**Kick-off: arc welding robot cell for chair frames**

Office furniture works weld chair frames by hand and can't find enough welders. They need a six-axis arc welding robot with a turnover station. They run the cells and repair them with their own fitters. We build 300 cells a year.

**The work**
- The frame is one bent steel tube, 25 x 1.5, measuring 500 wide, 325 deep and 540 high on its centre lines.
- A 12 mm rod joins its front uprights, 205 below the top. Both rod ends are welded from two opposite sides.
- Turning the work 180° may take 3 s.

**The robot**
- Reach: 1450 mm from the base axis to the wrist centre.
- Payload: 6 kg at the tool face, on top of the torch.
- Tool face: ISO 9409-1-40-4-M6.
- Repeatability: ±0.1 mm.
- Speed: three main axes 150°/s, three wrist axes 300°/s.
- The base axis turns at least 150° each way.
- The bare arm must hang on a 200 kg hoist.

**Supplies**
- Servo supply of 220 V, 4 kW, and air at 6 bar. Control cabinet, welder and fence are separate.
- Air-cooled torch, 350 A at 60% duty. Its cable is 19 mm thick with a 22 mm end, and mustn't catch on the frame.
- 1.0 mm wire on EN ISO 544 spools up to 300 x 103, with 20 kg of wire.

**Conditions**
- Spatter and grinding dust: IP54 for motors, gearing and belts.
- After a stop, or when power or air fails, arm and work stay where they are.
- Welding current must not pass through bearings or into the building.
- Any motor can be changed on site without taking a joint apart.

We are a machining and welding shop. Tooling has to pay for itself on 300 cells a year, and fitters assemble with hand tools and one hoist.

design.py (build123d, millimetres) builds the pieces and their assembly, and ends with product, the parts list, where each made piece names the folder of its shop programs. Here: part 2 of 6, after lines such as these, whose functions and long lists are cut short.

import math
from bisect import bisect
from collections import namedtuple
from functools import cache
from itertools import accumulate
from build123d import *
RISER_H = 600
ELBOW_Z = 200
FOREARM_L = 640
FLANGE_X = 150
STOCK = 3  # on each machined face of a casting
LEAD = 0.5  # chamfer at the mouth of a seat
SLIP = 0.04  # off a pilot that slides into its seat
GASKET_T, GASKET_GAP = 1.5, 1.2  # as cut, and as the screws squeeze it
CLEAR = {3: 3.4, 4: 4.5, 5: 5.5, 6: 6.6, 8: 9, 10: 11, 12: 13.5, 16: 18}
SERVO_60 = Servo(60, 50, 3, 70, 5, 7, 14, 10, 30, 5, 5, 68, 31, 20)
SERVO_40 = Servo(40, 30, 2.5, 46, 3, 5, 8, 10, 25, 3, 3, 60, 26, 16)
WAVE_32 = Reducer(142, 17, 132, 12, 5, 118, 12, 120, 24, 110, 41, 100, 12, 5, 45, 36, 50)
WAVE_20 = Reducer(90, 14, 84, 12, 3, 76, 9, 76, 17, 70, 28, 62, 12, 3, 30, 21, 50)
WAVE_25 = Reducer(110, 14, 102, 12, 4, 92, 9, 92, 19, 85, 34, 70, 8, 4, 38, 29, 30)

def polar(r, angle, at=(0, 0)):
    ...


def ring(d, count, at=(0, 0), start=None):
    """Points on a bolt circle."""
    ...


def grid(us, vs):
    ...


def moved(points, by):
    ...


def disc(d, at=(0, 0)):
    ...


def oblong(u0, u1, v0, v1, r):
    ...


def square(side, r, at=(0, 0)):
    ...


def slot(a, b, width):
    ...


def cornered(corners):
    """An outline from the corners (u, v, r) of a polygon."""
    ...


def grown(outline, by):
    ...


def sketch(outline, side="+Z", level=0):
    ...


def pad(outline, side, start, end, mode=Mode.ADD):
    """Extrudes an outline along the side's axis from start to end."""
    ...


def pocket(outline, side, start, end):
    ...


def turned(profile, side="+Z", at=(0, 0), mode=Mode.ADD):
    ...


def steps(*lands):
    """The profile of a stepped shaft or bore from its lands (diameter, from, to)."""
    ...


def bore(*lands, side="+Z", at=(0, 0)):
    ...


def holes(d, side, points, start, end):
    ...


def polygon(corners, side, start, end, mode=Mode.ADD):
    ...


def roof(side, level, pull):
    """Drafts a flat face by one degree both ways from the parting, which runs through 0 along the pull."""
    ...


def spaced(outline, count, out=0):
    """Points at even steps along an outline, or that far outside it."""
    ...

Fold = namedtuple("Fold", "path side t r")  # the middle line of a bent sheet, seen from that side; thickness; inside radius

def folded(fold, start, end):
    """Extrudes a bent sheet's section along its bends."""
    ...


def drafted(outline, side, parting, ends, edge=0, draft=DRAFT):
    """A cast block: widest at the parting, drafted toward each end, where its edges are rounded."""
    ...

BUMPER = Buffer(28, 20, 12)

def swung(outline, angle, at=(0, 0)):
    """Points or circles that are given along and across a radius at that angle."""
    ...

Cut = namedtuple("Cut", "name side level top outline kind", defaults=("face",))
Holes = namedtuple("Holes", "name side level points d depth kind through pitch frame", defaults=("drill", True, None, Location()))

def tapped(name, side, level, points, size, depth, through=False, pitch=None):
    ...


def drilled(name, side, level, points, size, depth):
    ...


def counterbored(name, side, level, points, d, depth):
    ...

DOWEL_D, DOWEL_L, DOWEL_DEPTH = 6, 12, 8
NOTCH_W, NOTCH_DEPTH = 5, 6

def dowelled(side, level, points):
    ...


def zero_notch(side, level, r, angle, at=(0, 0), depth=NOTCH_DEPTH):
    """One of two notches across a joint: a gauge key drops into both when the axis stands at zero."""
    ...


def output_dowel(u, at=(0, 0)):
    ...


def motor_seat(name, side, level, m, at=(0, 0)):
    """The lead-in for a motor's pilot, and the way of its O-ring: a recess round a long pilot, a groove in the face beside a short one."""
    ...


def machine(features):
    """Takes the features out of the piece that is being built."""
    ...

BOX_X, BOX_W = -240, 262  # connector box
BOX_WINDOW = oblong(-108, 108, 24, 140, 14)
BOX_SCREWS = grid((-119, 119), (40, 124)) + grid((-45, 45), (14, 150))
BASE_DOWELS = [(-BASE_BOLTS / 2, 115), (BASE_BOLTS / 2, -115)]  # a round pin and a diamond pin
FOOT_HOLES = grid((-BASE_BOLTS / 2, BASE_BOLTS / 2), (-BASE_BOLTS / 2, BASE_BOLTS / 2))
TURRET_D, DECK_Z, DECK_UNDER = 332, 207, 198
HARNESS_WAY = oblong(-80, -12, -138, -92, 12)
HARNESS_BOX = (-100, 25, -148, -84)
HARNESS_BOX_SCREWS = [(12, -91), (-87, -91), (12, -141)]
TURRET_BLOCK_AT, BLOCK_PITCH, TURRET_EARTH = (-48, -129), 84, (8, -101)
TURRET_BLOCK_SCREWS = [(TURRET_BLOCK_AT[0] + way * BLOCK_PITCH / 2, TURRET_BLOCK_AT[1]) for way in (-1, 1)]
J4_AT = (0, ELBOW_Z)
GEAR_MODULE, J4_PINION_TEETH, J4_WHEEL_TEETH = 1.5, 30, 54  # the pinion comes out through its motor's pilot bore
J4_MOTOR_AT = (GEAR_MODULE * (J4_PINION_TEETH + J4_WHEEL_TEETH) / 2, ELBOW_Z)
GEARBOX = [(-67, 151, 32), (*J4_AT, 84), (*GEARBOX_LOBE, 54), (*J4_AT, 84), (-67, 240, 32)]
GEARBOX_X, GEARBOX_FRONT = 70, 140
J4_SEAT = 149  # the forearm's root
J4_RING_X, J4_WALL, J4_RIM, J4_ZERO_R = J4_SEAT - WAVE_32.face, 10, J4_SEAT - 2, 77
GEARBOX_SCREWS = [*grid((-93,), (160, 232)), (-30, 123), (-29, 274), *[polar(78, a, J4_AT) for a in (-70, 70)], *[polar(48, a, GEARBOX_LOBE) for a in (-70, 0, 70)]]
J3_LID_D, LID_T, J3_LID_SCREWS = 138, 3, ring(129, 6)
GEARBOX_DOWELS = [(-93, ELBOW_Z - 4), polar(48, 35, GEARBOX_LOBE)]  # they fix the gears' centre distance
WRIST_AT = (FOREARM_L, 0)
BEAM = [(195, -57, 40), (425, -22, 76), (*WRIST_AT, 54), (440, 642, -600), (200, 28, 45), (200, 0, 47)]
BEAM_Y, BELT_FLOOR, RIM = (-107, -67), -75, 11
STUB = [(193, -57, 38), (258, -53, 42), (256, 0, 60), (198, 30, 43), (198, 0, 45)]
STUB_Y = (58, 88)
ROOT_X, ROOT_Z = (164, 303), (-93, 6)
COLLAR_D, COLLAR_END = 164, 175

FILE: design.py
BELT_PITCH, J5_TEETH, J6_TEETH, J5_BELT, J6_BELT = 5, (24, 30), (18, 32), 925, 320  # HTD 5M; teeth on the motor and on the reducer


def belt_centres(length, teeth):
    """The distance at which a belt lies tight between two pulleys."""
    free, gap = length - BELT_PITCH * sum(teeth) / 2, BELT_PITCH * (teeth[1] - teeth[0]) / math.pi
    return (free + math.sqrt(free ** 2 - 2 * gap ** 2)) / 4


J5_MOTOR_Z = -52
J5_MOTOR_AT = (FOREARM_L - math.sqrt(belt_centres(J5_BELT, J5_TEETH) ** 2 - J5_MOTOR_Z ** 2), J5_MOTOR_Z)
J5_PLATE_SCREWS = grid((-54, 46), (-18, 18))
J5_RING_Y, J5_WALL, J5_BORE, J5_ZERO_R = BEAM_Y[1] - 4, 8, 55, 48
J5_SCREW_Y = J5_RING_Y - J5_WALL
BEAM_SCREWS, STUB_SCREWS = spaced(grown(BEAM, -RIM / 2), 12), spaced(grown(STUB, -RIM / 2), 5)
LEAD_Z, CLIP_REACH = J5_MOTOR_Z + 37.5, 12  # the J6 motor's leads run on the trough's floor
LEAD_CLIPS = grid((400, 520), (LEAD_Z - CLIP_REACH,))
FOREARM_DRAIN = Holes("drain", "-Z", ROOT_Z[0], [(230, 0)], 6, 8)
FOREARM_MOUNTS = tapped("mounting holes", "+Y", BEAM_Y[1], [(345, -50), (345, 15), (460, -50), (560, 0)], 6, BEAM_Y[1] - BELT_FLOOR + STOCK, True)


@cache
def forearm_form():
    with BuildPart() as beam:
        add(drafted(BEAM, "+Y", BEAM_Y[0] - STOCK - 1, [BEAM_Y[1] + 0.5], 12, draft=1))
        roof("+Y", BEAM_Y[1], "+Z")
        roof("-Y", BEAM_Y[0] - STOCK - 1, "+Z")
    with BuildPart() as stub:
        add(drafted(STUB, "+Y", STUB_Y[1] + STOCK + 1, [STUB_Y[0] - 0.5], 10, draft=1))
        roof("-Y", STUB_Y[0], "+Z")
        roof("+Y", STUB_Y[1] + STOCK + 1, "+Z")
    with BuildPart() as collar:
        turned([(0, J4_SEAT - STOCK - 1), (COLLAR_D, J4_SEAT - STOCK - 1), (COLLAR_D, COLLAR_END, 8), (0, COLLAR_END)], "+X")
        roof("-X", J4_SEAT - STOCK - 1, "+Z")
        roof("+X", COLLAR_END, "+Z")
    with BuildPart() as root:
        pad(cornered([(ROOT_X[0], 0, 0), (ROOT_X[0] + 3, ROOT_Z[0], 20), (ROOT_X[1] - 4, ROOT_Z[0], 16), (ROOT_X[1], 0, 0), (ROOT_X[1] - 4, ROOT_Z[1], 0), (ROOT_X[0] + 1, ROOT_Z[1], 0)]), "+Y", BEAM_Y[1] - 14, STUB_Y[0] + 12)
    with BuildPart() as form:
        add([beam.part, stub.part, collar.part, root.part])
    return form.part


@cache
def forearm_room():
    """The belt's trough, the J5 motor's room and the way of the cables from J4."""
    x, z = J5_MOTOR_AT
    with BuildPart() as room:
        add(drafted(grown(BEAM, -RIM + 1), "+Y", BEAM_Y[0] - 14, [BELT_FLOOR - STOCK], 3))
        pocket(disc(78, WRIST_AT), "+Y", J5_SCREW_Y - STOCK, BELT_FLOOR)
        pad(disc(J5_BORE - 2 * STOCK, WRIST_AT), "+Y", BEAM_Y[0], BEAM_Y[1] + 14)
        add(drafted(grown(STUB, -RIM + 1), "+Y", STUB_Y[1] + 14, [STUB_Y[0] + 9], 3))
        pad(oblong(COLLAR_END - 1, ROOT_X[1] - 10, ROOT_Z[0] + 7, -2, 12), "+Y", BEAM_Y[1] + 3, STUB_Y[0] - 2)
        pad(oblong(x - 46, x + 36, z - 31.5, z + 48, 6), "+Y", BEAM_Y[0], BEAM_Y[1] + 4)
        pad(disc(56, (x - 8, z + 6)), "+Y", STUB_Y[0] - 4, STUB_Y[1])
        turned([(0, J4_SEAT - 12), (WAVE_32.spigot - 2 * STOCK, J4_SEAT - 12), (WAVE_32.spigot - 2 * STOCK, J4_SEAT + WAVE_32.spigot_h - 1), (62, J4_SEAT + WAVE_32.spigot_h - 1), (62, 215, 20), (0, 215)], "+X")
    return room.part


@cache
def forearm_casting():
    return forearm_form() - forearm_room()


FOREARM_CUTS = [
    Cut("beam's joint face", "-Y", BEAM_Y[0], BEAM_Y[0] - STOCK - 1, oblong(60, 790, -190, 170, 40)),
    Cut("motor plate seat", "-Y", BELT_FLOOR, BELT_FLOOR - STOCK, oblong(J5_MOTOR_AT[0] - 68, J5_MOTOR_AT[0] + 60, J5_MOTOR_Z - 33.5, J5_MOTOR_Z + 52, 10)),
    Cut("J5 screw seat", "-Y", J5_SCREW_Y, J5_SCREW_Y - STOCK, disc(80, WRIST_AT)),
    *[tapped("motor plate", "-Y", BELT_FLOOR, [(J5_MOTOR_AT[0] + u, J5_MOTOR_Z + v) for u, v in pair], 5, 11, through) for pair, through in ((J5_PLATE_SCREWS[:2], True), (J5_PLATE_SCREWS[2:], False))],
    tapped("belt cover", "-Y", BEAM_Y[0], BEAM_SCREWS, 4, 10),
    tapped("lead clips", "-Y", BELT_FLOOR - STOCK, LEAD_CLIPS, 4, 6),
    Cut("stub's joint face", "+Y", STUB_Y[1], STUB_Y[1] + STOCK + 1, oblong(60, 430, -190, 170, 40)),
    tapped("motor cover", "+Y", STUB_Y[1], STUB_SCREWS, 4, 10),
    Cut("J5 seat", "+Y", J5_RING_Y, BEAM_Y[1], disc(WAVE_20.ring, WRIST_AT), "seat"),
    Cut("J5 bore", "+Y", J5_SCREW_Y - STOCK - 1, J5_RING_Y, disc(J5_BORE, WRIST_AT)),
    zero_notch("+Y", BEAM_Y[1], J5_ZERO_R, 90, WRIST_AT, 2 * NOTCH_DEPTH),
    drilled("J5 ring", "+Y", J5_RING_Y, ring(WAVE_20.ring_circle, WAVE_20.ring_count, WRIST_AT), WAVE_20.ring_screw, 12),
    Cut("J4 face", "-X", J4_SEAT, J4_SEAT - STOCK - 1, disc(COLLAR_D + 10)),
    zero_notch("-X", J4_SEAT, J4_ZERO_R, 90),
    Cut("J4 pilot", "-X", J4_SEAT + WAVE_32.spigot_h + 2, J4_SEAT, disc(WAVE_32.spigot), "seat"),
    tapped("J4 case", "-X", J4_SEAT, ring(WAVE_32.circle, WAVE_32.count), WAVE_32.screw, 15),
]


def make_forearm():
    with BuildPart() as forearm:
        add(forearm_casting())
        machine([*FOREARM_CUTS, FOREARM_MOUNTS, FOREARM_DRAIN])
    return forearm.part


# Covers lie with their joint face on z = 0.
COVER_WALL, COVER_SEAT = 4, 7
BELT_COVER_H, MOTOR_COVER_H = 25, 17
BELT_GASKET, MOTOR_GASKET = ((grown(outline, -0.3), grown(outline, -RIM), screws, 4) for outline, screws in ((BEAM, BEAM_SCREWS), (STUB, STUB_SCREWS)))


def mirrored(outline):
    return [(u, -v, r) for u, v, r in outline[::-1]]


@cache
def cover_form(outline, high):
    return drafted(outline, "+Z", -STOCK, [high], high - COVER_SEAT, draft=3)


@cache
def cover_room(outline, high):
    return drafted(grown(outline, -RIM + 0.5), "+Z", -STOCK - 1, [high - COVER_WALL - 1], 7, draft=3)


@cache
def cover_casting(outline, high):
    return cover_form(outline, high) - cover_room(outline, high)


def cover_cuts(outline, count, high, hand):
    screws, mouths = ([(u, hand * v) for u, v in spaced(grown(outline, -RIM / 2), count, out)] for out in (0, 8))
    return [Cut("joint face", "-Z", 0, -STOCK, oblong(60, 790, -190, 190, 40)), *[Cut("screw notch", "+Z", COVER_SEAT, high, slot(a, b, 8)) for a, b in zip(screws, mouths)], drilled("screws", "-Z", 0, screws, 4, COVER_SEAT)]


BELT_COVER_CUTS, MOTOR_COVER_CUTS = cover_cuts(BEAM, len(BEAM_SCREWS), BELT_COVER_H, 1), cover_cuts(STUB, len(STUB_SCREWS), MOTOR_COVER_H, -1)


def make_belt_cover():
    with BuildPart() as cover:
        add(cover_casting(tuple(BEAM), BELT_COVER_H))
        machine(BELT_COVER_CUTS)
    return cover.part


def make_motor_cover():
    with BuildPart() as cover:
        add(cover_casting(tuple(mirrored(STUB)), MOTOR_COVER_H))
        machine(MOTOR_COVER_CUTS)
    return cover.part


# ---------------------------------------------------------------- wrist
J5_SEAT = J5_RING_Y + WAVE_20.face
HUB_Y, HUB = (-65, -16), [(0, 0, 53), (84, 0, 42)]
# The J6 head carries reducer, motor and belt, and comes off the wrist as one; the wrist's open face then shows the belt's room and, behind a wall, the leads' channel
WRIST_D, WRIST_X, HEAD_X = 130, (55, 82), 114
J6_SEAT, J6_MOTOR_X = 94, 88
J6_MOTOR_AT = (belt_centres(J6_BELT, J6_TEETH), 0)
POD_Z, POD_ROOM_Z = (-48, 32), (-39, 23)
POD = oblong(68, 128, *POD_Z, 9)  # the J6 motor's cap
POD_ROOM = oblong(73, 123, *POD_ROOM_Z, 6)
POD_L = 108  # to hold a stock motor with its brake and plugs
POD_SCREW_Z = (POD_Z[0] + 4.5, POD_Z[1] - 4.5)
POD_SCREWS = grid((80, 116), POD_SCREW_Z)
J6_LID, J6_WINDOW, J6_LID_SCREWS = oblong(44, 128, *POD_Z, 9), oblong(52, 120, -19, 19, 6), grid((52,), POD_SCREW_Z[1:])
CAP_GASKET, J6_GASKET = (POD, POD_ROOM, POD_SCREWS, 4), (J6_LID, J6_WINDOW, POD_SCREWS + J6_LID_SCREWS, 4)
J6_TENSION, J6_MOTOR_WALL, NUT_PLATE = 1.2, J6_MOTOR_X - WRIST_X[1], (40, 3)  # the motor slides each way, and its screws draw up a tapped plate
J6_SEAL, BELT_WAY_X = (28, 35, 4), WRIST_X[0] + 6
BELT_ROOM = [(0, 0, 30), (88, -39, -20), (115, -13, 6), (115, 13, 6), (88, 39, -20)]
LEAD_CHANNEL = cornered([(-43, -22, 5), (-43, -37, 5), (-16, -53, 20), (20, -53, 20), (56, -39, 20), (118, -39, 5), (118, -23, 5), (88, -23, 20), (40, -29.5, 20), (17, -36, 20), (-12, -36, 20), (-27, -22, 5)])
LEAD_WINDOW = oblong(80, 116, -38.5, -22, 6)
NOSE_SCREWS, HEAD_DOWELS = ring(120, 6), ring(120, 2, start=60)
HEAD_SCREWS, SHORT_NOSE_SCREWS = NOSE_SCREWS[1:5], NOSE_SCREWS[::5]  # four go on through the head into the wrist


@cache
def wrist_form():
    face = WRIST_X[1] + STOCK + 1
    with BuildPart() as hub:
        add(drafted(HUB, "+Y", HUB_Y[0] - STOCK - 1, [HUB_Y[1] + 0.5], 8, draft=1))
        roof("+Y", HUB_Y[1], "+Z")
        roof("-Y", HUB_Y[0] - STOCK - 1, "+Z")
    with BuildPart() as barrel:
        turned([(0, WRIST_X[0] - 1), (WRIST_D, WRIST_X[0] - 1, 10), (WRIST_D, face + 2), (0, face + 2)], "+X")
        roof("-X", WRIST_X[0] - 1, "+Z")
    with BuildPart() as lug:
        pad(cornered([(30, POD_Z[0], 0), (127.5, POD_Z[0], 9), (128.5, 0, 0), (127.5, POD_Z[1], 9), (30, POD_Z[1], 0)]), "+X", WRIST_X[0] - STOCK - 0.5, face + 2)
        roof("-X", WRIST_X[0] - STOCK - 0.5, "+Z")
    with BuildPart() as form:
        add([hub.part, barrel.part, lug.part])
        split(bisect_by=Plane.YZ.offset(face + 1), keep=Keep.BOTTOM)
        roof("+X", face, "+Z")
    return form.part


@cache
def wrist_room():
    """The J6 belt's room, the J5 reducer's seat, and the duct and channel of the J6 motor's leads."""
    back, front = BELT_WAY_X + 1, WRIST_X[1] + 14
    with BuildPart() as room:
        pad(BELT_ROOM, "+X", back + 1, front)
        pad(LEAD_CHANNEL, "+X", back, front)
        pad(J6_WINDOW, "+X", WRIST_X[0] - 12, back + 1)
        turned([(0, HUB_Y[0] - 12), (85, HUB_Y[0] - 12), (85, J5_SEAT - STOCK), (70, J5_SEAT - STOCK), (70, HUB_Y[1] - 5, 4), (0, HUB_Y[1] - 5)], "+Y")
        pad(slot((15, -8), (68, -34), 17), "+Y", HUB_Y[1] - 22, HUB_Y[1] - 5.5)
    return room.part


@cache
def wrist_casting():
    return wrist_form() - wrist_room()


WRIST_CUTS = [
    Cut("hub rim", "-Y", HUB_Y[0], HUB_Y[0] - STOCK - 1, grown(HUB, 60)),
    Cut("J5 pocket", "-Y", J5_SEAT, HUB_Y[0], disc(WAVE_20.outer + 2)),
    Cut("J5 pilot", "-Y", J5_SEAT + WAVE_20.spigot_h + 1, J5_SEAT, disc(WAVE_20.spigot), "seat"),
    zero_notch("-Y", HUB_Y[0], J5_ZERO_R, 90),
    Cut("head face", "+X", WRIST_X[1], WRIST_X[1] + STOCK + 1, oblong(-130, 190, -125, 125, 20)),
    Cut("belt way", "+X", BELT_WAY_X, BELT_WAY_X + 2, disc(56)),
    Cut("sleeve seal", "+X", BELT_WAY_X - J6_SEAL[2], BELT_WAY_X, disc(J6_SEAL[1]), "seat"),
    Cut("torch cable", "+X", WRIST_X[0] - 3, BELT_WAY_X - J6_SEAL[2], disc(30)),
    Cut("nut plate room", "+X", WRIST_X[1] - 7, WRIST_X[1], oblong(J6_MOTOR_AT[0] - 23, J6_MOTOR_AT[0] + 23, -20.8, 20.8, 6)),
    tapped("head", "+X", WRIST_X[1], HEAD_SCREWS, 4, 12),
    dowelled("+X", WRIST_X[1], HEAD_DOWELS),
    drilled("cap", "+X", WRIST_X[1], POD_SCREWS, 4, WRIST_X[1] - WRIST_X[0] + STOCK + 1),
    Cut("lid face", "-X", WRIST_X[0], WRIST_X[0] - STOCK - 1, oblong(38, 142, -62, 48, 10)),
    tapped("lid", "-X", WRIST_X[0], J6_LID_SCREWS, 4, 8),
]
WRIST_JIG_HOLES = [tapped("J5 case", "-Y", J5_SEAT, ring(WAVE_20.circle, WAVE_20.count), WAVE_20.screw, 7)]


def make_wrist():
    with BuildPart() as wrist:
        add(wrist_casting())
        machine(WRIST_CUTS + WRIST_JIG_HOLES)
    return wrist.part


HEAD = [(0, 0, WRIST_D / 2), (math.sqrt(75 ** 2 - (POD_Z[0] - 10) ** 2), POD_Z[0] - 10, -10), *POD[1:3], (math.sqrt(75 ** 2 - (POD_Z[1] + 10) ** 2), POD_Z[1] + 10, -10)]
HEAD_CUTS = [
    Cut("joint face", "-X", WRIST_X[1], WRIST_X[1] - STOCK, oblong(-130, 190, -125, 125, 20)),
    dowelled("-X", WRIST_X[1], HEAD_DOWELS),
    Cut("nose face", "+X", HEAD_X, HEAD_X + STOCK, disc(WRIST_D + 8)),
    Cut("J6 pocket", "+X", J6_SEAT, HEAD_X, disc(WAVE_25.outer + 1), "seat"),
    Cut("J6 pilot", "+X", WRIST_X[1] - 0.5, J6_SEAT, disc(WAVE_25.spigot), "seat"),
    Cut("J6 motor face", "+X", J6_MOTOR_X, J6_MOTOR_X + STOCK, oblong(66, 142, -62, 46, 10)),
    Cut("J6 motor pilot", "+X", WRIST_X[1] - 0.5, J6_MOTOR_X, slot(*grid((J6_MOTOR_AT[0] - J6_TENSION, J6_MOTOR_AT[0] + J6_TENSION), (0,)), SERVO_40.pilot + 0.2)),
    Cut("lead window", "+X", WRIST_X[1] - 0.5, J6_MOTOR_X, LEAD_WINDOW),
    tapped("J6 case", "+X", J6_SEAT, ring(WAVE_25.circle, WAVE_25.count), WAVE_25.screw, J6_SEAT - WRIST_X[1], True),
    drilled("wrist", "+X", HEAD_X, HEAD_SCREWS, 4, HEAD_X - WRIST_X[1]),
    tapped("nose", "+X", HEAD_X, SHORT_NOSE_SCREWS, 4, 14),
    Holes("J6 motor", "+X", J6_MOTOR_X, ring(SERVO_40.circle, 4, J6_MOTOR_AT), 5.5, J6_MOTOR_WALL),
    drilled("cap", "-X", WRIST_X[1], POD_SCREWS, 4, J6_MOTOR_WALL + STOCK),
]


@cache
def head_casting():
    back, rough, wide = WRIST_X[1] - STOCK, WAVE_25.spigot - 2 * STOCK, WAVE_25.outer + 1 - 2 * STOCK
    with BuildPart() as casting:
        add(drafted(grown(HEAD, -0.5), "+X", back, [J6_MOTOR_X + STOCK]))
        add(drafted(disc(WRIST_D + 1), "+X", back, [HEAD_X + STOCK], draft=1))
        turned([(0, back), (rough - 1, back), (rough, J6_SEAT + STOCK), (wide - 1, J6_SEAT + STOCK, 3), (wide + 0.2, HEAD_X + STOCK), (0, HEAD_X + STOCK)], "+X", mode=Mode.SUBTRACT)
    return casting.part


def make_j6_head():
    with BuildPart() as head:
        add(head_casting())
        machine(HEAD_CUTS)
    return head.part


@cache
def pod_casting():
    return drafted(POD, "+Z", -STOCK, [POD_L], 6, draft=1) - drafted(POD_ROOM, "+Z", -STOCK - 1, [POD_L - 5], 3, draft=1)


POD_CUTS = [Cut("joint face", "-Z", 0, -STOCK, grown(POD, 70)), tapped("screws", "-Z", 0, POD_SCREWS, 4, 14)]


def make_j6_motor_cap():
    with BuildPart() as cap:
        add(pod_casting())
        machine(POD_CUTS)
    return cap.part


def make_j6_lid():
    with BuildPart() as lid:
        pad(J6_LID, "+Z", 0, LID_T)
        holes(CLEAR[4], "+Z", POD_SCREWS + J6_LID_SCREWS, 0, LID_T)
    return lid.part


NUT_PLATE_HOLES = [tapped("motor", "+Z", NUT_PLATE[1], ring(SERVO_40.circle, 4), SERVO_40.screw, NUT_PLATE[1], True)]


def make_j6_nut_plate():
    with BuildPart() as plate:
        pad(square(NUT_PLATE[0], 6), "+Z", 0, NUT_PLATE[1])
        holes(16, "+Z", [(0, 0)], 0, NUT_PLATE[1])
        machine(NUT_PLATE_HOLES)
    return plate.part


NOSE_L, SEAL_D, SEAL_T = 18, 100, 9
SEAL_LIP = WAVE_25.ring - 1  # the free lip of the seal that runs on the J6 reducer's ground 85 ring, behind the tool flange
NOSE = [(92, -1.5), (WAVE_25.outer + 1 - 2 * SLIP, -1.5), (WAVE_25.outer + 1 - 2 * SLIP, 0), (WRIST_D, 0), (WRIST_D, NOSE_L - 0.5), (WRIST_D - 1, NOSE_L), (SEAL_D + 2, NOSE_L), (SEAL_D, NOSE_L - 1), (SEAL_D, 3), (92, 3)]
NOSE_GRIP = 13
NOSE_HOLES = [counterbored("screw heads", "+Z", NOSE_L, NOSE_SCREWS, 7.5, NOSE_L - NOSE_GRIP), drilled("screws", "+Z", NOSE_GRIP, NOSE_SCREWS, 4, NOSE_GRIP), zero_notch("+Z", NOSE_L, SEAL_D / 2 + 3, 180, depth=3)]

def make_wrist_nose():
    with BuildPart() as nose:
        turned(NOSE)
        machine(NOSE_HOLES)
    return nose.part


# The flange's face is ISO 9409-1-40-4-M6; z = 0 lies on the J6 reducer.
FLANGE_L, FLANGE_D, SLEEVE_SEAT = FLANGE_X - J6_SEAT - WAVE_25.face, 84, 10
J6_SLEEVE_D, J6_COLLAR_D, FLANGE_SPIGOT = J6_SEAL[0], 42, WAVE_25.shaft + 10 - SLIP
FLANGE = [(J6_COLLAR_D, -3), (FLANGE_SPIGOT - 1, -3), (FLANGE_SPIGOT, -2.5), (FLANGE_SPIGOT, 0), (FLANGE_D, 0), (FLANGE_D, FLANGE_L - 7), (FLANGE_D - 2, FLANGE_L - 6), (50, FLANGE_L - 6), (50, FLANGE_L - LEAD),
          (49, FLANGE_L), (26, FLANGE_L), (25, FLANGE_L - LEAD), (25, SLEEVE_SEAT - 3), (J6_SLEEVE_D, SLEEVE_SEAT - 3), (J6_SLEEVE_D, LEAD), (J6_SLEEVE_D + 1, 0), (J6_COLLAR_D, 0)]
TOOL_SCREWS, TOOL_DOWEL = ring(40, 4), (-20, 0)
FLANGE_SCREWS = ring(WAVE_25.ring_circle, WAVE_25.ring_count)
FLANGE_HOLES = [counterbored("screw heads", "+Z", FLANGE_L - 6, FLANGE_SCREWS, 8, 4), drilled("screws", "+Z", FLANGE_L - 10, FLANGE_SCREWS, 4, FLANGE_L - 10),
                tapped("tool", "+Z", FLANGE_L, TOOL_SCREWS, 6, 12), dowelled("+Z", FLANGE_L, [TOOL_DOWEL]), zero_notch("+Z", FLANGE_L - 6, FLANGE_D / 2 - 6, 270, depth=3)]


def make_tool_flange():
    with BuildPart() as flange:
        turned(FLANGE)
        machine(FLANGE_HOLES)
    return flange.part


# ---------------------------------------------------------------- servo motors (face on z = 0, shaft up, sockets toward -x)
def servo_section(m, start, end):
    """The square frame, fluted at its corners for the screws."""
    pad(square(m.face, m.face / 16), "+Z", start, end)
    flute = 1.7 * m.screw + 1.5
    add([Solid.extrude(sketch(slot(a, b, flute), "+Z", start), (0, 0, end - start)) for a, b in zip(ring(m.circle, 4), ring(2 * m.face, 4))], mode=Mode.SUBTRACT)


def journal(m):
    return m.shaft + 4


def socket_h(m):
    return 16 if m.face == 130 else 10


def power_at(m):
    return -m.stator + m.face / 8 + 2


def signal_at(m):
    return -m.stator - m.brake - m.encoder / 2


SLIM_PLUGS, SLIM_PLUG_L = ((12, 15, 8), (8, 10, -8)), 28  # thread, body and offset of the 40 frame's power plug and encoder plug


def slim_socket_at(offset):
    return -SERVO_40.face / 2 - 8.5, offset


def servo_socket(m, z, root):
    """On the frame's side: the 130 frame's socket takes an M23 plug, the 40 frame's is angled toward the shaft, and the others are the outlets of flying leads."""
    half = 14 if m.face == 130 else m.face / 8 + 1
    if m.face == 40:
        size, d, offset = SLIM_PLUGS[z == signal_at(m)]
        pad([(-m.face / 2, offset / 2, d / 2 - 2), (*slim_socket_at(offset), d / 2)], "+Z", z - half, z + half)
        bore((size, z - 2, z + half), at=slim_socket_at(offset))
        return
    pad(oblong(-half, half, z - half, z + half, 2), "+X", -root + 1, -m.face / 2 - socket_h(m))
    if m.face == 130:
        bore((23, -m.face / 2 - socket_h(m), -m.face / 2 - 4), side="+X", at=(0, z))


def seal_groove(d, z, cord):
    """An O-ring's groove in a pilot, for a fifth of squeeze."""
    root = o_ring_bore(d, cord)
    turned([(root, z - 0.68 * cord), (d + 1, z - 0.68 * cord), (d + 1, z + 0.68 * cord), (root, z + 0.68 * cord)], mode=Mode.SUBTRACT)


@cache
def make_stator(m):
    with BuildPart() as stator:
        servo_section(m, -m.stator, -m.flange)
        pad(square(m.face, m.face / 16), "+Z", -m.flange, 0)
        pad(disc(m.pilot - SLIP), "+Z", 0, m.pilot_h)
        holes(CLEAR[m.screw], "+Z", ring(m.circle, 4), -m.flange, 0)
        bore((m.face / 2 + 1, -m.stator, -m.flange), (journal(m) + 0.06, -m.flange, m.pilot_h))
        servo_socket(m, power_at(m), m.face / 2)
    return stator.part


@cache
def make_rotor(m):
    tail = -m.stator - m.brake - m.encoder / 2
    with BuildPart() as rotor:
        turned(steps((m.shaft / 2, tail, -m.stator - m.brake), (m.shaft, -m.stator - m.brake, -m.stator + 0.1), (m.face / 2, -m.stator + 0.1, -m.flange - 0.1), (journal(m), -m.flange - 0.1, m.shoulder), (m.shaft - 0.02, m.shoulder, m.reach)))
        polygon([(m.shaft / 2 - 1, -m.key / 2), (key_top(m), -m.key / 2), (key_top(m), m.key / 2), (m.shaft / 2 - 1, m.key / 2)], "+Z", m.shoulder + 1, m.reach - 1)  # DIN 6885 key
        bore((m.end_screw, m.reach - 3 * m.end_screw, m.reach))
    return rotor.part


def key_top(m):
    return m.shaft / 2 + 0.4 * m.key


@cache
def make_brake(m):
    with BuildPart() as brake:
        servo_section(m, -m.stator - m.brake, -m.stator)
        bore((m.shaft + 0.06, -m.stator - m.brake, -m.stator))
    return brake.part


@cache
def make_encoder(m):
    top, d = -m.stator - m.brake, 0.7 * m.face if m.face == 130 else 0.92 * m.face
    with BuildPart() as encoder:
        if m.face == 130:
            turned([(0, top - m.encoder), (d, top - m.encoder, 5), (d, top), (0, top)])
        else:
            servo_section(m, top - m.encoder, top)
        bore((m.shaft / 2 + 0.2, top - m.encoder / 2 - 1, top))
        servo_socket(m, signal_at(m), d / 2 - 3)
    return encoder.part


PLUG_L = 34


def make_motor_plug():
    with BuildPart() as plug:
        turned(steps((23, -10, 0), (27, 0, 14), (22, 14, 26), (15, 26, PLUG_L)))
    return plug.part


def make_slim_plug(size, d):
    with BuildPart() as plug:
        turned(steps((size, -7, 0), (d, 0, 12), (d - 2, 12, SLIM_PLUG_L)))
    return plug.part


def keyway(m, start, end):
    polygon([(0, -m.key / 2 - 0.01), (key_top(m) + 0.3, -m.key / 2 - 0.01), (key_top(m) + 0.3, m.key / 2 + 0.01), (0, m.key / 2 + 0.01)], "+Z", start, end, Mode.SUBTRACT)


# ---------------------------------------------------------------- reducers
CORD = 2
PINION_END = 14


def reducer_shell(u):
    turned(steps((u.spigot - SLIP, -u.spigot_h, 0), (u.outer, 0, u.flange), (u.nose, u.flange, u.nose_h)))
    holes(CLEAR[u.screw], "+Z", ring(u.circle, u.count), 0, u.flange)
    seal_groove(u.spigot, -4, CORD)


def ring_depth(u):
    return {10: 20, 5: 10, 4: 10, 3: 9}[u.ring_screw]


@cache
def make_cycloid_case(u):
    with BuildPart() as case:
        reducer_shell(u)
        bore((u.ring + 0.06, -u.spigot_h, 2), (u.ring - 10, 2, 20), (u.ring + 0.06, 20, u.nose_h))
    return case.part


@cache
def make_cycloid_output(u):
    with BuildPart() as output:
        turned(steps((u.ring - SLIP, 1 - u.spigot_h, 1.95), (u.ring - 10.1, 1.95, 20.05), (u.ring - SLIP, 20.05, u.face)))
        bore((u.shaft + 2, -u.spigot_h, 1), (20, 1, u.face))
        holes(u.ring_screw, "+Z", ring(u.ring_circle, u.ring_count), u.face - ring_depth(u), u.face)
        holes(DOWEL_D + 0.02, "+Z", [output_dowel(u)], u.face - DOWEL_DEPTH, u.face)
    return output.part


@cache
def make_input_pinion(u, m, gap):
    """The reducer's input gear, bored to its motor's shaft; gap is the way from the motor's face to the reducer's seat."""
    with BuildPart() as pinion:
        turned(steps((u.shaft, m.shoulder - gap, 0), (18, 0, PINION_END)))
        bore((m.shaft, m.shoulder - gap, m.reach - gap + 1), (CLEAR[m.end_screw], m.reach - gap + 1, PINION_END))
        keyway(m, m.shoulder - gap, m.reach - gap + 1)
    return pinion.part


def recess_d(u):
    """The recess for the tool flange's spigot, or for a sleeve's flange."""
    return u.shaft + (10 if u == WAVE_25 else 21)


SLEEVE_FLANGE_T, SLEEVE_THREAD = 2, 4.5


def sleeve_screws_at(u):
    return ring(u.shaft + 12, 3)


@cache
def make_wave_case(u):
    """The flexspline with the crossed roller bearing's outer ring."""
    with BuildPart() as case:
        reducer_shell(u)
        bore((u.shaft + 0.08, -u.spigot_h, -1), (u.ring + 0.06, -1, 5), (u.ring - 6, 5, 11), (u.ring + 0.06, 11, u.nose_h))
        if u != WAVE_25:
            bore((recess_d(u), -u.spigot_h, 3 - u.spigot_h))
            holes(3, "+Z", sleeve_screws_at(u), 3 - u.spigot_h, 3 - u.spigot_h + SLEEVE_THREAD)
    return case.part


@cache
def make_wave_ring(u):
    """The circular spline with the bearing's inner ring."""
    with BuildPart() as spline:
        turned(steps((u.ring - SLIP, 0, 4.95), (u.ring - 6.1, 4.95, 11.05), (u.ring - SLIP, 11.05, u.face)))
        bore((u.shaft + 14, 0, 16), (u.shaft + 0.08, 16, u.face))
        holes(u.ring_screw, "+Z", ring(u.ring_circle, u.ring_count), u.face - ring_depth(u), u.face)
        if u == WAVE_25:
            bore((recess_d(u), u.face - 3, u.face))
        if u == WAVE_32:
            seal_groove(u.ring, u.face - 2.5, 1.5)
    return spline.part


FLAT = 0.6
SET_ANGLES = (0, 90)


@cache
def make_wave_generator(u, tip):
    """The hollow input shaft with its cam; it ends at tip, with two flats for set screws."""
    ends, flats = ((3.5 - u.spigot_h, tip), (u.face + 2, tip)) if tip > 0 else ((tip, u.face - 3.5), (tip, -u.spigot_h - 2))
    with BuildPart() as generator:
        turned(steps((u.shaft - 0.02, ends[0], -0.9), (u.shaft + 13, -0.9, 15.9), (u.shaft - 0.02, 15.9, ends[1])))
        bore((u.hollow, *ends))
        for angle in SET_ANGLES:
            with Locations(Rot(0, 0, angle) * Pos(u.shaft / 2 - FLAT + 2, 0, sum(flats) / 2)):
                Box(4, 20, flats[1] - flats[0], mode=Mode.SUBTRACT)
    return generator.part


def flanged(u, inner, outer, length):
    flange = recess_d(u) - 2 * SLIP
    return [(inner + 3, 0), (flange, 0), (flange, SLEEVE_FLANGE_T), (outer, SLEEVE_FLANGE_T), (outer, length - 1.5), (outer - 0.8, length), (inner + 0.4, length), (inner, length - 1), (inner, 2.5), (inner + 1, 0.8)]


# Sleeves keep the cables off the hollow input shafts. Those of J4 and J5 are screwed to the reducer; the tool flange clamps the collar of J6's
J4_SEAL_LAND = 35 - 2 * SLIP  # 35 h11 once it is hard anodised, for the gearbox's 35x47x7 seal
J4_SLEEVE, J5_SLEEVE = flanged(WAVE_32, 33, J4_SEAL_LAND, 101), flanged(WAVE_20, 17, 20, 70)
J4_SLEEVE_HOLES, J5_SLEEVE_HOLES = ([drilled("screws", "-Z", 0, sleeve_screws_at(u), 3, SLEEVE_FLANGE_T)] for u in (WAVE_32, WAVE_20))
J6_SLEEVE = [(25, 0), (J6_SLEEVE_D - 0.1, 0), (J6_SLEEVE_D - 0.1, SLEEVE_SEAT - 3), (J6_COLLAR_D - 0.4, SLEEVE_SEAT - 3), (J6_COLLAR_D - 0.4, SLEEVE_SEAT), (J6_SLEEVE_D, SLEEVE_SEAT), (J6_SLEEVE_D, 80.5), (J6_SLEEVE_D - 1, 82), (26, 82), (25, 80.5)]
# A slippery bell mouth on the J4 motor plate covers the turning sleeve's rim
MOUTH_T, MOUTH_SCREWS = 6, ring(54, 2, start=90)
J4_MOUTH = [(33, 0), (62, 0), (62, MOUTH_T), (41, MOUTH_T), (36, MOUTH_T - 1), (33, MOUTH_T - 3), (32, MOUTH_T - 4.5), (32, 0.5)]
J4_MOUTH_HOLES = [drilled("screws", "-Z", 0, MOUTH_SCREWS, 3, MOUTH_T)]


def make_sleeve(profile, screws=()):
    with BuildPart() as sleeve:
        turned(profile)
        machine(screws)
    return sleeve.part


# ---------------------------------------------------------------- J4 gears and motor plate
BACKLASH, GEAR_W = 0.08, 12
PLATE_T = 12
J4_MOTOR_X = GEARBOX_X - PLATE_T
PINION_L = SERVO_60.reach - SERVO_60.shoulder + 0.5
WHEEL_HUB_D, WHEEL_L, WHEEL_SET_Z = 62, 28, 21
J4_WHEEL_X = J4_MOTOR_X + SERVO_60.reach - GEAR_W


def involute_gear(teeth):
    pitch = GEAR_MODULE * teeth / 2
    base, root, tip = pitch * math.cos(math.radians(20)), pitch - 1.25 * GEAR_MODULE, pitch + GEAR_MODULE
    involute = lambda r: math.degrees(math.tan(a := math.acos(min(base / r, 1))) - a)
    half = lambda r: math.degrees((math.pi * GEAR_MODULE / 2 - BACKLASH) / (2 * pitch)) + involute(pitch) - involute(r)
    edges, step = [], 360 / teeth
    for k in range(teeth):
        up, down = ([polar(r, k * step + way * half(r)) for r in (root, pitch, tip)] for way in (-1, 1))
        edges += [Edge.make_three_point_arc(*up), Edge.make_line(up[2], down[2]), Edge.make_three_point_arc(*down[::-1]), Edge.make_line(down[0], polar(root, (k + 1) * step - half(root)))]
    return Face(Wire(edges))


def gear_blank(teeth, hub_d, length, bore_d):
    """Teeth from z = 0, the hub beyond them."""
    tip = GEAR_MODULE * (teeth + 2)
    return [(bore_d + 1, 0), (tip, 0), (tip, GEAR_W), (hub_d + 2, GEAR_W), (hub_d, GEAR_W + 1), (hub_d, length), (bore_d + 1, length), (bore_d, length - LEAD), (bore_d, LEAD)]


PINION = gear_blank(J4_PINION_TEETH, 28, PINION_L, SERVO_60.shaft)
WHEEL = gear_blank(J4_WHEEL_TEETH, WHEEL_HUB_D, WHEEL_L, WAVE_32.shaft)


def set_holes(hub_d, bore_d, z, size):
    return [tapped("set screw", side, hub_d / 2, [(0, z)], size, (hub_d - bore_d) / 2 + 1, True) for side in ("+X", "+Y")]


WHEEL_HOLES = set_holes(WHEEL_HUB_D, WAVE_32.shaft, WHEEL_SET_Z, 5)


def make_j4_pinion():
    with BuildPart() as pinion:
        turned(PINION)
        extrude(involute_gear(J4_PINION_TEETH), PINION_L, mode=Mode.INTERSECT)
        keyway(SERVO_60, 0, PINION_L)
    return pinion.part


def make_j4_wheel():
    with BuildPart() as wheel:
        turned(WHEEL)
        extrude(involute_gear(J4_WHEEL_TEETH), WHEEL_L, mode=Mode.INTERSECT)
        machine(WHEEL_HOLES)
    return wheel.part


J4_SEAL = (34, 47, 7)  # free lip, outside and width
BRACKET_SCREWS = grid((-52,), (ELBOW_Z - 42, ELBOW_Z, ELBOW_Z + 42))
J4_PLATE_CUTS = [
    Cut("motor pilot", "+Z", -1, PLATE_T, disc(SERVO_60.pilot, J4_MOTOR_AT), "bore"),
    *motor_seat("motor", "-Z", 0, SERVO_60, J4_MOTOR_AT),
    Cut("seal seat", "+Z", PLATE_T - J4_SEAL[2] - 1, PLATE_T, disc(J4_SEAL[1], J4_AT), "seat"),
    dowelled("+Z", PLATE_T, GEARBOX_DOWELS),
]
J4_PLATE_HOLES = [
    drilled("screws", "+Z", PLATE_T, GEARBOX_SCREWS, 5, PLATE_T),
    tapped("motor", "+Z", PLATE_T, ring(SERVO_60.circle, 4, J4_MOTOR_AT), SERVO_60.screw, PLATE_T, True),
    tapped("feeder bracket", "+Z", PLATE_T, BRACKET_SCREWS, 8, PLATE_T, True),
    tapped("bell mouth", "-Z", 0, moved(MOUTH_SCREWS, J4_AT), 3, 7),
]


def j4_plate():
    with BuildPart() as plate:
        pad(GEARBOX, "+Z", 0, PLATE_T)
        holes(38, "+Z", [J4_AT], 0, PLATE_T)
        holes(SERVO_60.pilot, "+Z", [J4_MOTOR_AT], 0, PLATE_T)
    return plate.part


def make_j4_motor_plate():
    with BuildPart() as plate:
        add(j4_plate())
        machine(J4_PLATE_HOLES + J4_PLATE_CUTS)
    return plate.part


# ---------------------------------------------------------------- belt drives (teeth from z = 0, flange beyond them)
BELT_W, BELT_BACK, PITCH_LINE = 9, 1.7, 0.57
GROOVE_R, GROOVE_DEPTH, GROOVE_FLANK, TIP_R = 1.6, 2.2, 6, 0.5  # the HTD 5M groove: a round root, flared flanks and rounded tips
Pulley = namedtuple("Pulley", "teeth bore width length motor")
J5_MOTOR_PULLEY = Pulley(J5_TEETH[0], SERVO_60.shaft, 12, 20.5, SERVO_60)
J6_MOTOR_PULLEY = Pulley(J6_TEETH[0], SERVO_40.shaft, 13.5, 15.5, SERVO_40)
J5_PULLEY = Pulley(J5_TEETH[1], WAVE_20.shaft, 12, 20, None)
J6_PULLEY = Pulley(J6_TEETH[1], WAVE_25.shaft, 12, 19, None)
END_WASHER_T = 1.5
BELT_KEEPER, J6_BELT_KEEPER = (5.3, 43, END_WASHER_T), (3.2, 33, END_WASHER_T)  # the motor pulleys' outer flanges


def pulley_d(teeth):
    return teeth * BELT_PITCH / math.pi - 2 * PITCH_LINE


def pulley_hub(p):
    return round(pulley_d(p.teeth) + 5)


def pulley_blank(p):
    d, hub = pulley_d(p.teeth), pulley_hub(p)
    return [(p.bore + 1, 0), (d, 0), (d, p.width), (hub, p.width), (hub, p.length), (p.bore + 1, p.length), (p.bore, p.length - LEAD), (p.bore, LEAD)]


def pulley_holes(p):
    return [] if p.motor else set_holes(pulley_hub(p), p.bore, (p.width + p.length) / 2, 4)


def pulley_teeth(teeth):
    """The toothed outline: tip, root and tip of each groove."""
    rim = pulley_d(teeth) / 2
    root, tip = rim - GROOVE_DEPTH + GROOVE_R, rim - TIP_R
    half = GROOVE_FLANK + math.degrees(math.asin((GROOVE_R + TIP_R - root * math.sin(math.radians(GROOVE_FLANK))) / tip))
    return [(*polar(r, 360 * k / teeth + angle), corner) for k in range(teeth) for r, angle, corner in ((tip, -half, TIP_R), (root, 0, -GROOVE_R), (tip, half, TIP_R))]


def make_pulley(p):
    with BuildPart() as pulley:
        pad(pulley_teeth(p.teeth), "+Z", 0, p.width)
        pad(disc(pulley_hub(p)), "+Z", p.width, p.length)
        turned([(0, 0), (p.bore + 1, 0), (p.bore, LEAD), (p.bore, p.length - LEAD), (p.bore + 1, p.length), (0, p.length)], mode=Mode.SUBTRACT)
        machine(pulley_holes(p))
        if p.motor:
            keyway(p.motor, 0, p.length)
    return pulley.part


def make_belt(motor_at, at, teeth):
    inside = [(*motor_at, pulley_d(teeth[0]) / 2), (*at, pulley_d(teeth[1]) / 2)]
    with BuildPart() as belt:
        pad(grown(inside, BELT_BACK), "+Z", 0, BELT_W)
        pocket(inside, "+Z", 0, BELT_W)
    return belt.part


J5_PLATE_T, TENSION = 5, 2
LEAD_AT, GROMMET_D = (-20, LEAD_Z - J5_MOTOR_Z + 1), 15
WRIST_LEAD_D, LEAD_PAIR = 6, (3.1, -3.1)  # a motor's power and encoder leads lie side by side in the grommet and the clips
J5_PLATE_HOLES = [tapped("motor", "+Z", J5_PLATE_T, ring(SERVO_60.circle, 4), SERVO_60.screw, J5_PLATE_T, True)]


def make_j5_motor_plate():
    """It slides to tension the belt, and shuts the belt's trough off from the motor's room."""
    with BuildPart() as plate:
        pad(oblong(-64, 56, -32.5, 50, 8), "+Z", 0, J5_PLATE_T)
        holes(GROMMET_D, "+Z", [LEAD_AT], 0, J5_PLATE_T)
        pocket(slot(LEAD_AT, (LEAD_AT[0], 60), 6.5), "+Z", 0, J5_PLATE_T)  # the leads are laid in from the edge
        holes(SERVO_60.pilot + 0.5, "+Z", [(0, 0)], 0, J5_PLATE_T)
        for u, v in J5_PLATE_SCREWS:
            pocket(slot((u - TENSION, v), (u + TENSION, v), CLEAR[5]), "+Z", 0, J5_PLATE_T)
        machine(J5_PLATE_HOLES)
    return plate.part


def make_grommet():
    with BuildPart() as grommet:
        turned([(0, -2), (GROMMET_D - 1, -2), (GROMMET_D + 1, 0), *steps((GROMMET_D, 0, J5_PLATE_T), (GROMMET_D + 3, J5_PLATE_T, J5_PLATE_T + 2))[1:]])
        pad(oblong(-3.25, 3.25, 0, 11.5, 0), "+Z", 0, J5_PLATE_T)
        holes(WRIST_LEAD_D, "+Z", grid((0,), LEAD_PAIR), -2, J5_PLATE_T + 2)
    return grommet.part


CLIP_T, CLIP_H = 1.5, 4.6


def make_lead_clip():
    with BuildPart() as clip:
        pad(oblong(-5, 5, -5, CLIP_REACH + 2, 0), "+Z", 0, CLIP_T)
        pad(slot(*grid((CLIP_REACH - 3, CLIP_REACH + 3), (CLIP_H,)), 2 * CLIP_H - 0.4), "+X", -5, 5)
        holes(WRIST_LEAD_D, "+X", [(CLIP_REACH + offset, CLIP_H) for offset in LEAD_PAIR], -5, 5)
        holes(CLEAR[4], "+Z", [(0, 0)], 0, CLIP_T)
    return clip.part


# ---------------------------------------------------------------- standard parts
HEADS = {3: (5.5, 2.5), 4: (7, 3), 5: (8.5, 4), 6: (10, 5), 8: (13, 6), 10: (16, 8), 12: (18, 10), 16: (24, 14)}  # head and key of ISO 4762
SPANNER = {8: (13, 5.3, 6.8), 10: (16, 6.4, 8.4), 12: (18, 7.5, 10.8), 16: (24, 10, 14.8)}  # flats, bolt head, nut


def hexagon(flats, start, end, mode=Mode.ADD):
    polygon(ring(flats / math.cos(math.radians(30)), 6, start=0), "+Z", start, end, mode)


@cache
def make_screw(standard, size, length):
    tip = [(0, -length), (0.8 * size, -length), (size, 0.1 * size - length), (size, 0)]
    with BuildPart() as screw:
        if standard == "ISO4762":
            head, key = HEADS[size]
            turned([*tip, (head, 0), (head, 0.9 * size), (head - 0.2 * size, size), (0, size)])
            hexagon(key, 0.45 * size, size, Mode.SUBTRACT)
        elif standard == "ISO7380":
            turned([*tip, (1.9 * size, 0), (1.9 * size, 0.08 * size), (1.7 * size, 0.24 * size), (0.8 * size, 0.55 * size), (0, 0.55 * size)])
            hexagon(0.6 * size, 0.2 * size, 0.55 * size, Mode.SUBTRACT)
        elif standard == "ISO4017":
            turned([*tip, (0, 0)])
            hexagon(SPANNER[size][0], 0, SPANNER[size][1])
        else:
            turned([*tip, (0, 0)])
            hexagon(size / 2, -size / 2, 0, Mode.SUBTRACT)
    return screw.part


@cache
def make_nut(size):
    with BuildPart() as nut:
        hexagon(SPANNER[size][0], 0, SPANNER[size][2])
        bore((size, 0, SPANNER[size][2]))
    return nut.part


def make_insert_nut():
    """ISO 7040 M10."""
    with BuildPart() as nut:
        add(make_nut(10))
        turned([(10, 8.4), (15, 8.4), (12.8, 11.4), (10, 11.4)])
    return nut.part


@cache
def make_rod(size, length):
    with BuildPart() as rod:
        turned(steps((size, -length, 0)))
    return rod.part


@cache
def make_ring(inner, outer, high):
    """A washer, a lip seal or a coil of wire."""
    with BuildPart() as part:
        turned([(inner, 0), (outer, 0), (outer, high), (inner, high)])
    return part.part


def o_ring_bore(d, cord):
    return round(d - 1.6 * cord, 1)


@cache
def make_o_ring(d, cord):
    with BuildPart() as seal:
        Torus((o_ring_bore(d, cord) + cord) / 2, cord / 2)
    return seal.part


@cache
def make_face_seal(inner, cord):
    with BuildPart() as seal:
        Torus((inner + cord) / 2, cord / 2)
    return seal.part


def make_dowel():
    with BuildPart() as dowel:
        turned([(0, 0), (4.8, 0), (6, 0.6), (6, 11.4), (4.8, 12), (0, 12)])
    return dowel.part


@cache
def make_diamond_pin(d, high, shank):
    """Its head is relieved along x, so that it clocks a piece whatever the holes' pitch."""
    narrow, wide, nose = 0.85 * d / 2, 1.5 * d / 2, d / 4
    with BuildPart() as pin:
        turned([(0, 0), (d - 0.01, 0), (d - 0.01, high - nose), (d - nose, high), (0, high)])
        polygon([(narrow, 0), (0, wide), (-narrow, 0), (0, -wide)], "+Z", 0, high, Mode.INTERSECT)
        turned([(0, -shank), (DOWEL_D - 1, -shank), (DOWEL_D + 0.02, LEAD - shank), (DOWEL_D + 0.02, 0), (0, 0)])
    return pin.part


def make_bumper():
    with BuildPart() as bumper:
        turned([(0, -BUMPER.stud), (8, -BUMPER.stud), (8, 0), (BUMPER.d, 0), (BUMPER.d, BUMPER.high, 3), (0, BUMPER.high)])
    return bumper.part


def make_nipple():
    with BuildPart() as nipple:
        turned([(0, -6), (8, -6), (8, 0), (5, 0), (5, 9), (6.5, 10), (6.5, 12), (4, 14), (0, 14)])
        hexagon(10, 0, 4)
    return nipple.part


GLAND_L = 20


def make_gland():
    with BuildPart() as gland:
        turned([(10, -9), (16, -9), (16, 0), (18, 0), (18, GLAND_L, 3), (10, GLAND_L)])
        hexagon(20, 0, 5)
        bore((10, 0, 5))
    return gland.part


J3_LEADS = ((7, 4), (6, -4))  # power with brake, and encoder: diameter, and offset in the gland


def make_split_gland():
    with BuildPart() as gland:
        turned([(0, -7), (25, -7), (25, 0), (28, 0), (28, GLAND_L, 3), (0, GLAND_L)])
        hexagon(30, 0, 5)
        bore((20, -7, 8))
        for d, offset in J3_LEADS:
            bore((d, 8, GLAND_L), at=(-offset, 0))
    return gland.part


# ---------------------------------------------------------------- riser
RISER_FOOT, RISER_TOP, RISER_T = 480, 350, 20
RISER_TOP_T = 22  # faced, tapped and reamed once the riser is welded
COLUMN, COLUMN_WALL, COLUMN_R = 250, 8, 16
GUSSET, GUSSET_T = (95, 150), 10
RISER_ANCHORS = Holes("anchors", "+Z", RISER_T, grid((-200, 200), (-200, 200)), 22, RISER_T)
RISER_FOOT_MOUNTS = drilled("clamping holes", "+Z", RISER_T, grid((-90, 90), (-90, 90)), 8, RISER_T)  # inside the column; they hold the plate on the mill
RISER_TOP_CUTS = [Cut("mounting face", "+Z", RISER_TOP_T, RISER_TOP_T + STOCK, square(RISER_TOP + 120, 40)), dowelled("+Z", RISER_TOP_T, [(v, -u) for u, v in BASE_DOWELS])]
RISER_TOP_HOLES = [tapped("base", "+Z", RISER_TOP_T, FOOT_HOLES, 16, RISER_TOP_T, True)]


def make_riser_foot():
    with BuildPart() as foot:
        pad(square(RISER_FOOT, 20), "+Z", 0, RISER_T)
        holes(RISER_ANCHORS.d, "+Z", [(0, 0), *RISER_ANCHORS.points], 0, RISER_T)
        machine([RISER_FOOT_MOUNTS])
    return foot.part


def riser_top_plate():
    with BuildPart() as plate:
        pad(square(RISER_TOP, 12), "+Z", 0, RISER_TOP_T + STOCK)
        holes(120, "+Z", [(0, 0)], 0, RISER_TOP_T + STOCK)
    return plate.part


def make_riser_top():
    with BuildPart() as top:
        add(riser_top_plate())
        machine(RISER_TOP_CUTS + RISER_TOP_HOLES)
    return top.part


Tube = namedtuple("Tube", "w h wall r length")
RISER_COLUMN = Tube(COLUMN, COLUMN, COLUMN_WALL, COLUMN_R, RISER_H - RISER_T - RISER_TOP_T)


@cache
def make_tube(t):
    """A length of hollow section along z."""
    outline = oblong(-t.w / 2, t.w / 2, -t.h / 2, t.h / 2, t.r)
    with BuildPart() as tube:
        pad(outline, "+Z", 0, t.length)
        pocket(grown(outline, -t.wall), "+Z", 0, t.length)
    return tube.part


HAND_HOLE = [Cut("hand hole", "+Y", COLUMN / 2 - COLUMN_WALL - 1, COLUMN / 2, disc(120, (0, RISER_COLUMN.length - 100)))]  # to the J1 grease nipple


def make_riser_column():
    with BuildPart() as column:
        add(make_tube(RISER_COLUMN))
        machine(HAND_HOLE)
    return column.part


def make_gusset(wide, high, t):
    with BuildPart() as gusset:
        polygon([(12, 0), (wide, 0), (wide, 12), (14, high), (0, high), (0, 12)], "+Z", 0, t)
    return gusset.part


# ---------------------------------------------------------------- connector plate and battery board
CONNECTOR_T = 4
CONNECTOR_X = BOX_X - GASKET_GAP
CONNECTOR_PLATE = oblong(-127, 127, 5, 159, 8)
CONNECTOR_GASKET = (CONNECTOR_PLATE, BOX_WINDOW, BOX_SCREWS, 5)
SOCKETS = [(76, 82), (20, 82)]  # power and brakes; encoders and signals
SOCKET_SCREWS = grid((-16, 16), (-51.5, 51.5))  # heavy connector, size 16B
GAS_INLET, WELD_INLET, EARTH_AT = (-28, 42), (-76, 42), (48, 128)
HOSE_D, UNION_D, UNION_BACK = 6, 14, 20
BOARD_AT, BOARD_SIZE, BOARD_T, STANDOFF_H = (-58, 97), (90, 70), 1.6, 22
BOARD_HOLES, BOARD_PLUG = grid((-40, 40), (-30, 30)), (-39, 0)
CELLS, CELL_PEGS = grid((-18,), (12, -12)), [(2.75, 6), (49.25, -6)]  # Keystone 2460 holders
# The cells face outward, behind a hatch of their own: they are changed with the connector plate in place.
HATCH_AT, HATCH_LID, HATCH_WINDOW, HATCH_SCREWS, HATCH_T = (BOARD_AT[0] - 7, BOARD_AT[1]), oblong(-46, 46, -33, 33, 8), oblong(-34, 34, -23, 23, 5), grid((-40, 40), (-17, 17)), 3
HATCH_GASKET = (HATCH_LID, HATCH_WINDOW, HATCH_SCREWS, 4)

CONNECTOR_HOLES = [tapped("sockets", "+Z", CONNECTOR_T, [p for at in SOCKETS for p in moved(SOCKET_SCREWS, at)], 4, CONNECTOR_T, True),
                   tapped("earth and hatch", "+Z", CONNECTOR_T, [EARTH_AT, *moved(HATCH_SCREWS, HATCH_AT)], 4, CONNECTOR_T, True), Holes("standoffs", "+Z", CONNECTOR_T, moved(BOARD_HOLES, BOARD_AT), 4.2, CONNECTOR_T)]


def make_connector_plate():
    with BuildPart() as plate:
        pad(CONNECTOR_PLATE, "+Z", 0, CONNECTOR_T)
        holes(CLEAR[5], "+Z", BOX_SCREWS, 0, CONNECTOR_T)
        holes(20.5, "+Z", [WELD_INLET], 0, CONNECTOR_T)
        holes(UNION_D + 0.5, "+Z", [GAS_INLET], 0, CONNECTOR_T)
        for u, v in SOCKETS:
            pocket(oblong(u - 17.5, u + 17.5, v - 43, v + 43, 3), "+Z", 0, CONNECTOR_T)
        pocket(swung(HATCH_WINDOW, 0, HATCH_AT), "+Z", 0, CONNECTOR_T)
        machine(CONNECTOR_HOLES)
    return plate.part


def make_battery_lid():
    with BuildPart() as lid:
        pad(HATCH_LID, "+Z", 0, HATCH_T)
        holes(CLEAR[4], "+Z", HATCH_SCREWS, 0, HATCH_T)
    return lid.part


SOCKET_BACK = 16


def make_heavy_socket():
    with BuildPart() as socket:
        pad(oblong(-22, 22, -57, 57, 4), "+Z", 0, 4)
        pad(oblong(-21.5, 21.5, -46, 46, 5), "+Z", 4, 29)
        pad(oblong(-17, 17, -42, 42, 3), "+Z", -SOCKET_BACK, 0)
        pocket(oblong(-18, 18, -42, 42, 3), "+Z", 20, 29)
        holes(CLEAR[4], "+Z", SOCKET_SCREWS, 0, 4)
        holes(3, "+Z", grid((-9, 0, 9), range(-35, 36, 10)), 10, 20)
    return socket.part


WELD_SOCKET_BACK = 22


def make_weld_socket():
    with BuildPart() as socket:
        turned(steps((20, -WELD_SOCKET_BACK, 0), (34, 0, 24)))
        bore((13, 2, 24))
    return socket.part


FITTING_L = 22


def make_hose_fitting():
    """A bulkhead union: the gas hose is pushed into a collet and seal at each end."""
    with BuildPart() as fitting:
        turned(steps((11, -UNION_BACK, 3 - UNION_BACK), (UNION_D, 3 - UNION_BACK, 12), (11, 12, 15)))
        hexagon(17, 0, 6)
        bore((HOSE_D, -UNION_BACK, 15 - UNION_BACK), (4, 15 - UNION_BACK, 0), (HOSE_D, 0, 15))
    return fitting.part


def make_wire_guide():
    with BuildPart() as guide:
        turned(steps((10, -10, 0), (14, 0, FITTING_L)))
        hexagon(15, 0, 6)
        bore((4, -10, FITTING_L))
    return guide.part


LUG_T, LUG_L, SERRATED = 1, 18, (4.3, 8, 1)


def make_earth_lug():
    with BuildPart() as lug:
        pad([(0, 0, 4.5), (LUG_L - 2.5, 0, 2.5)], "+Z", 0, LUG_T)
        pad(disc(5, (0, 2.5)), "+X", LUG_L - 8, LUG_L)
        holes(4.3, "+Z", [(0, 0)], 0, LUG_T)
    return lug.part


def make_standoff():
    with BuildPart() as standoff:
        turned([(3, 0), (4.2, 0), (4.2, STANDOFF_H), (3, STANDOFF_H)])
    return standoff.part


def make_battery_board():
    with BuildPart() as board:
        pad(oblong(-BOARD_SIZE[0] / 2, BOARD_SIZE[0] / 2, -BOARD_SIZE[1] / 2, BOARD_SIZE[1] / 2, 3), "+Z", 0, BOARD_T)
        holes(3.2, "+Z", BOARD_HOLES, 0, BOARD_T)
        holes(2.64, "+Z", [peg for cell in CELLS for peg in moved(CELL_PEGS, cell)], 0, BOARD_T)
    return board.part


# ---------------------------------------------------------------- harness
CONDUIT_D, CONDUIT_PITCH, FITTING_HOLE = 28, 31, 32.5
BOX_T, HARNESS_BOX_TOP = 2, 329
HARNESS_Y = sum(HARNESS_BOX[2:]) / 2
HARNESS_FITTINGS = [(HARNESS_Y, 256), (HARNESS_Y, 303)]
HARNESS_OUTLETS = grid((HARNESS_Y - 14, HARNESS_Y + 14), (280, 308))
HARNESS_FOLD = Fold([(HARNESS_BOX[0] + 1, HARNESS_BOX_TOP - 1), (HARNESS_BOX[0] + 1, DECK_Z + 1), (HARNESS_BOX[1] - 1, DECK_Z + 1), (HARNESS_BOX[1] - 1, HARNESS_BOX_TOP - 1)], "+Y", BOX_T, 2)
BLOCK_L, BLOCK_W, BLOCK_H, BLOCK_SCREWS = 92, 34, 36, grid((-BLOCK_PITCH / 2, BLOCK_PITCH / 2), (0,))
HARNESS_LID_FOLD = Fold([(HARNESS_BOX[2] - 1.5, DECK_Z + 1), (HARNESS_BOX[2] - 1.5, HARNESS_BOX_TOP + 1), (HARNESS_Y - 0.2, HARNESS_BOX_TOP + 1)], "+X", BOX_T, 2)
HARNESS_LID_HOLES = [drilled("screw", "+Z", HARNESS_BOX_TOP + BOX_T, HARNESS_BOX_SCREWS[2:], 5, BOX_T)]
POST_L = HARNESS_BOX_TOP - DECK_Z - BOX_T

def make_harness_box():
    with BuildPart() as box:
        folded(HARNESS_FOLD, *HARNESS_BOX[2:])
        pocket(HARNESS_WAY, "+Z", DECK_Z, DECK_Z + BOX_T)
        holes(CLEAR[5], "+Z", HARNESS_BOX_SCREWS, DECK_Z, DECK_Z + BOX_T)
        holes(CLEAR[4], "+Z", [*TURRET_BLOCK_SCREWS, TURRET_EARTH], DECK_Z, DECK_Z + BOX_T)
        holes(FITTING_HOLE, "+X", HARNESS_FITTINGS, HARNESS_BOX[1] - BOX_T, HARNESS_BOX[1])
        holes(16.5, "+X", HARNESS_OUTLETS, HARNESS_BOX[0], HARNESS_BOX[0] + BOX_T)
        for y, z in HARNESS_OUTLETS:  # the leads are laid in from the edge, with their plugs on
            pocket(slot((y, z), (3 * y - 2 * HARNESS_Y, z), 9.5), "+X", HARNESS_BOX[0], HARNESS_BOX[0] + BOX_T)
    return box.part


def make_harness_lid():
    """One of two halves."""
    with BuildPart() as lid:
        folded(HARNESS_LID_FOLD, *HARNESS_BOX[:2])
        machine(HARNESS_LID_HOLES)
    return lid.part


def make_spacer(size, length):
    """A hexagon spacer, male and female."""
    with BuildPart() as spacer:
        hexagon(8, 0, length)
        turned(steps((size, -2 * size, 0)))
        bore((size, length - 12, length))
    return spacer.part


MODULES, MODULE_W, BLOCK_FOOT = 5, 14.6, 8  # encoders of J1 and J2; their motors; the other motors; brakes and feeder; the other encoders


def make_plug_block():
    """The modular connector between the base's harness and the arm's, on its carrier."""
    with BuildPart() as block:
        pad(oblong(-BLOCK_L / 2, BLOCK_L / 2, -BLOCK_W / 2, BLOCK_W / 2, 2), "+Z", BLOCK_FOOT - 3, BLOCK_FOOT)
        for at in BLOCK_SCREWS:
            pad(disc(7, at), "+Z", 0, BLOCK_FOOT)
        for k in range(MODULES):
            x = (k - MODULES / 2) * MODULE_W
            pad(oblong(x + 0.2, x + MODULE_W - 0.2, -BLOCK_W / 2, BLOCK_W / 2, 1), "+Z", BLOCK_FOOT, BLOCK_H)
        holes(CLEAR[4], "+Z", BLOCK_SCREWS, 0, BLOCK_FOOT)
    return block.part


DISTRIBUTOR_W, DISTRIBUTOR_H, PLUGS_H = 20, 16, 34
POWER_PLUGS = dict(zip(("J3", "J4", "J5", "J6"), grid((-27, -9, 9, 27), (15,))))  # place and diameter
SIGNAL_PLUGS = dict(zip(("feeder", "J3", "J4", "J5", "J6"), [(-28, 15), *grid((-12, 2, 16, 30), (10,))]))
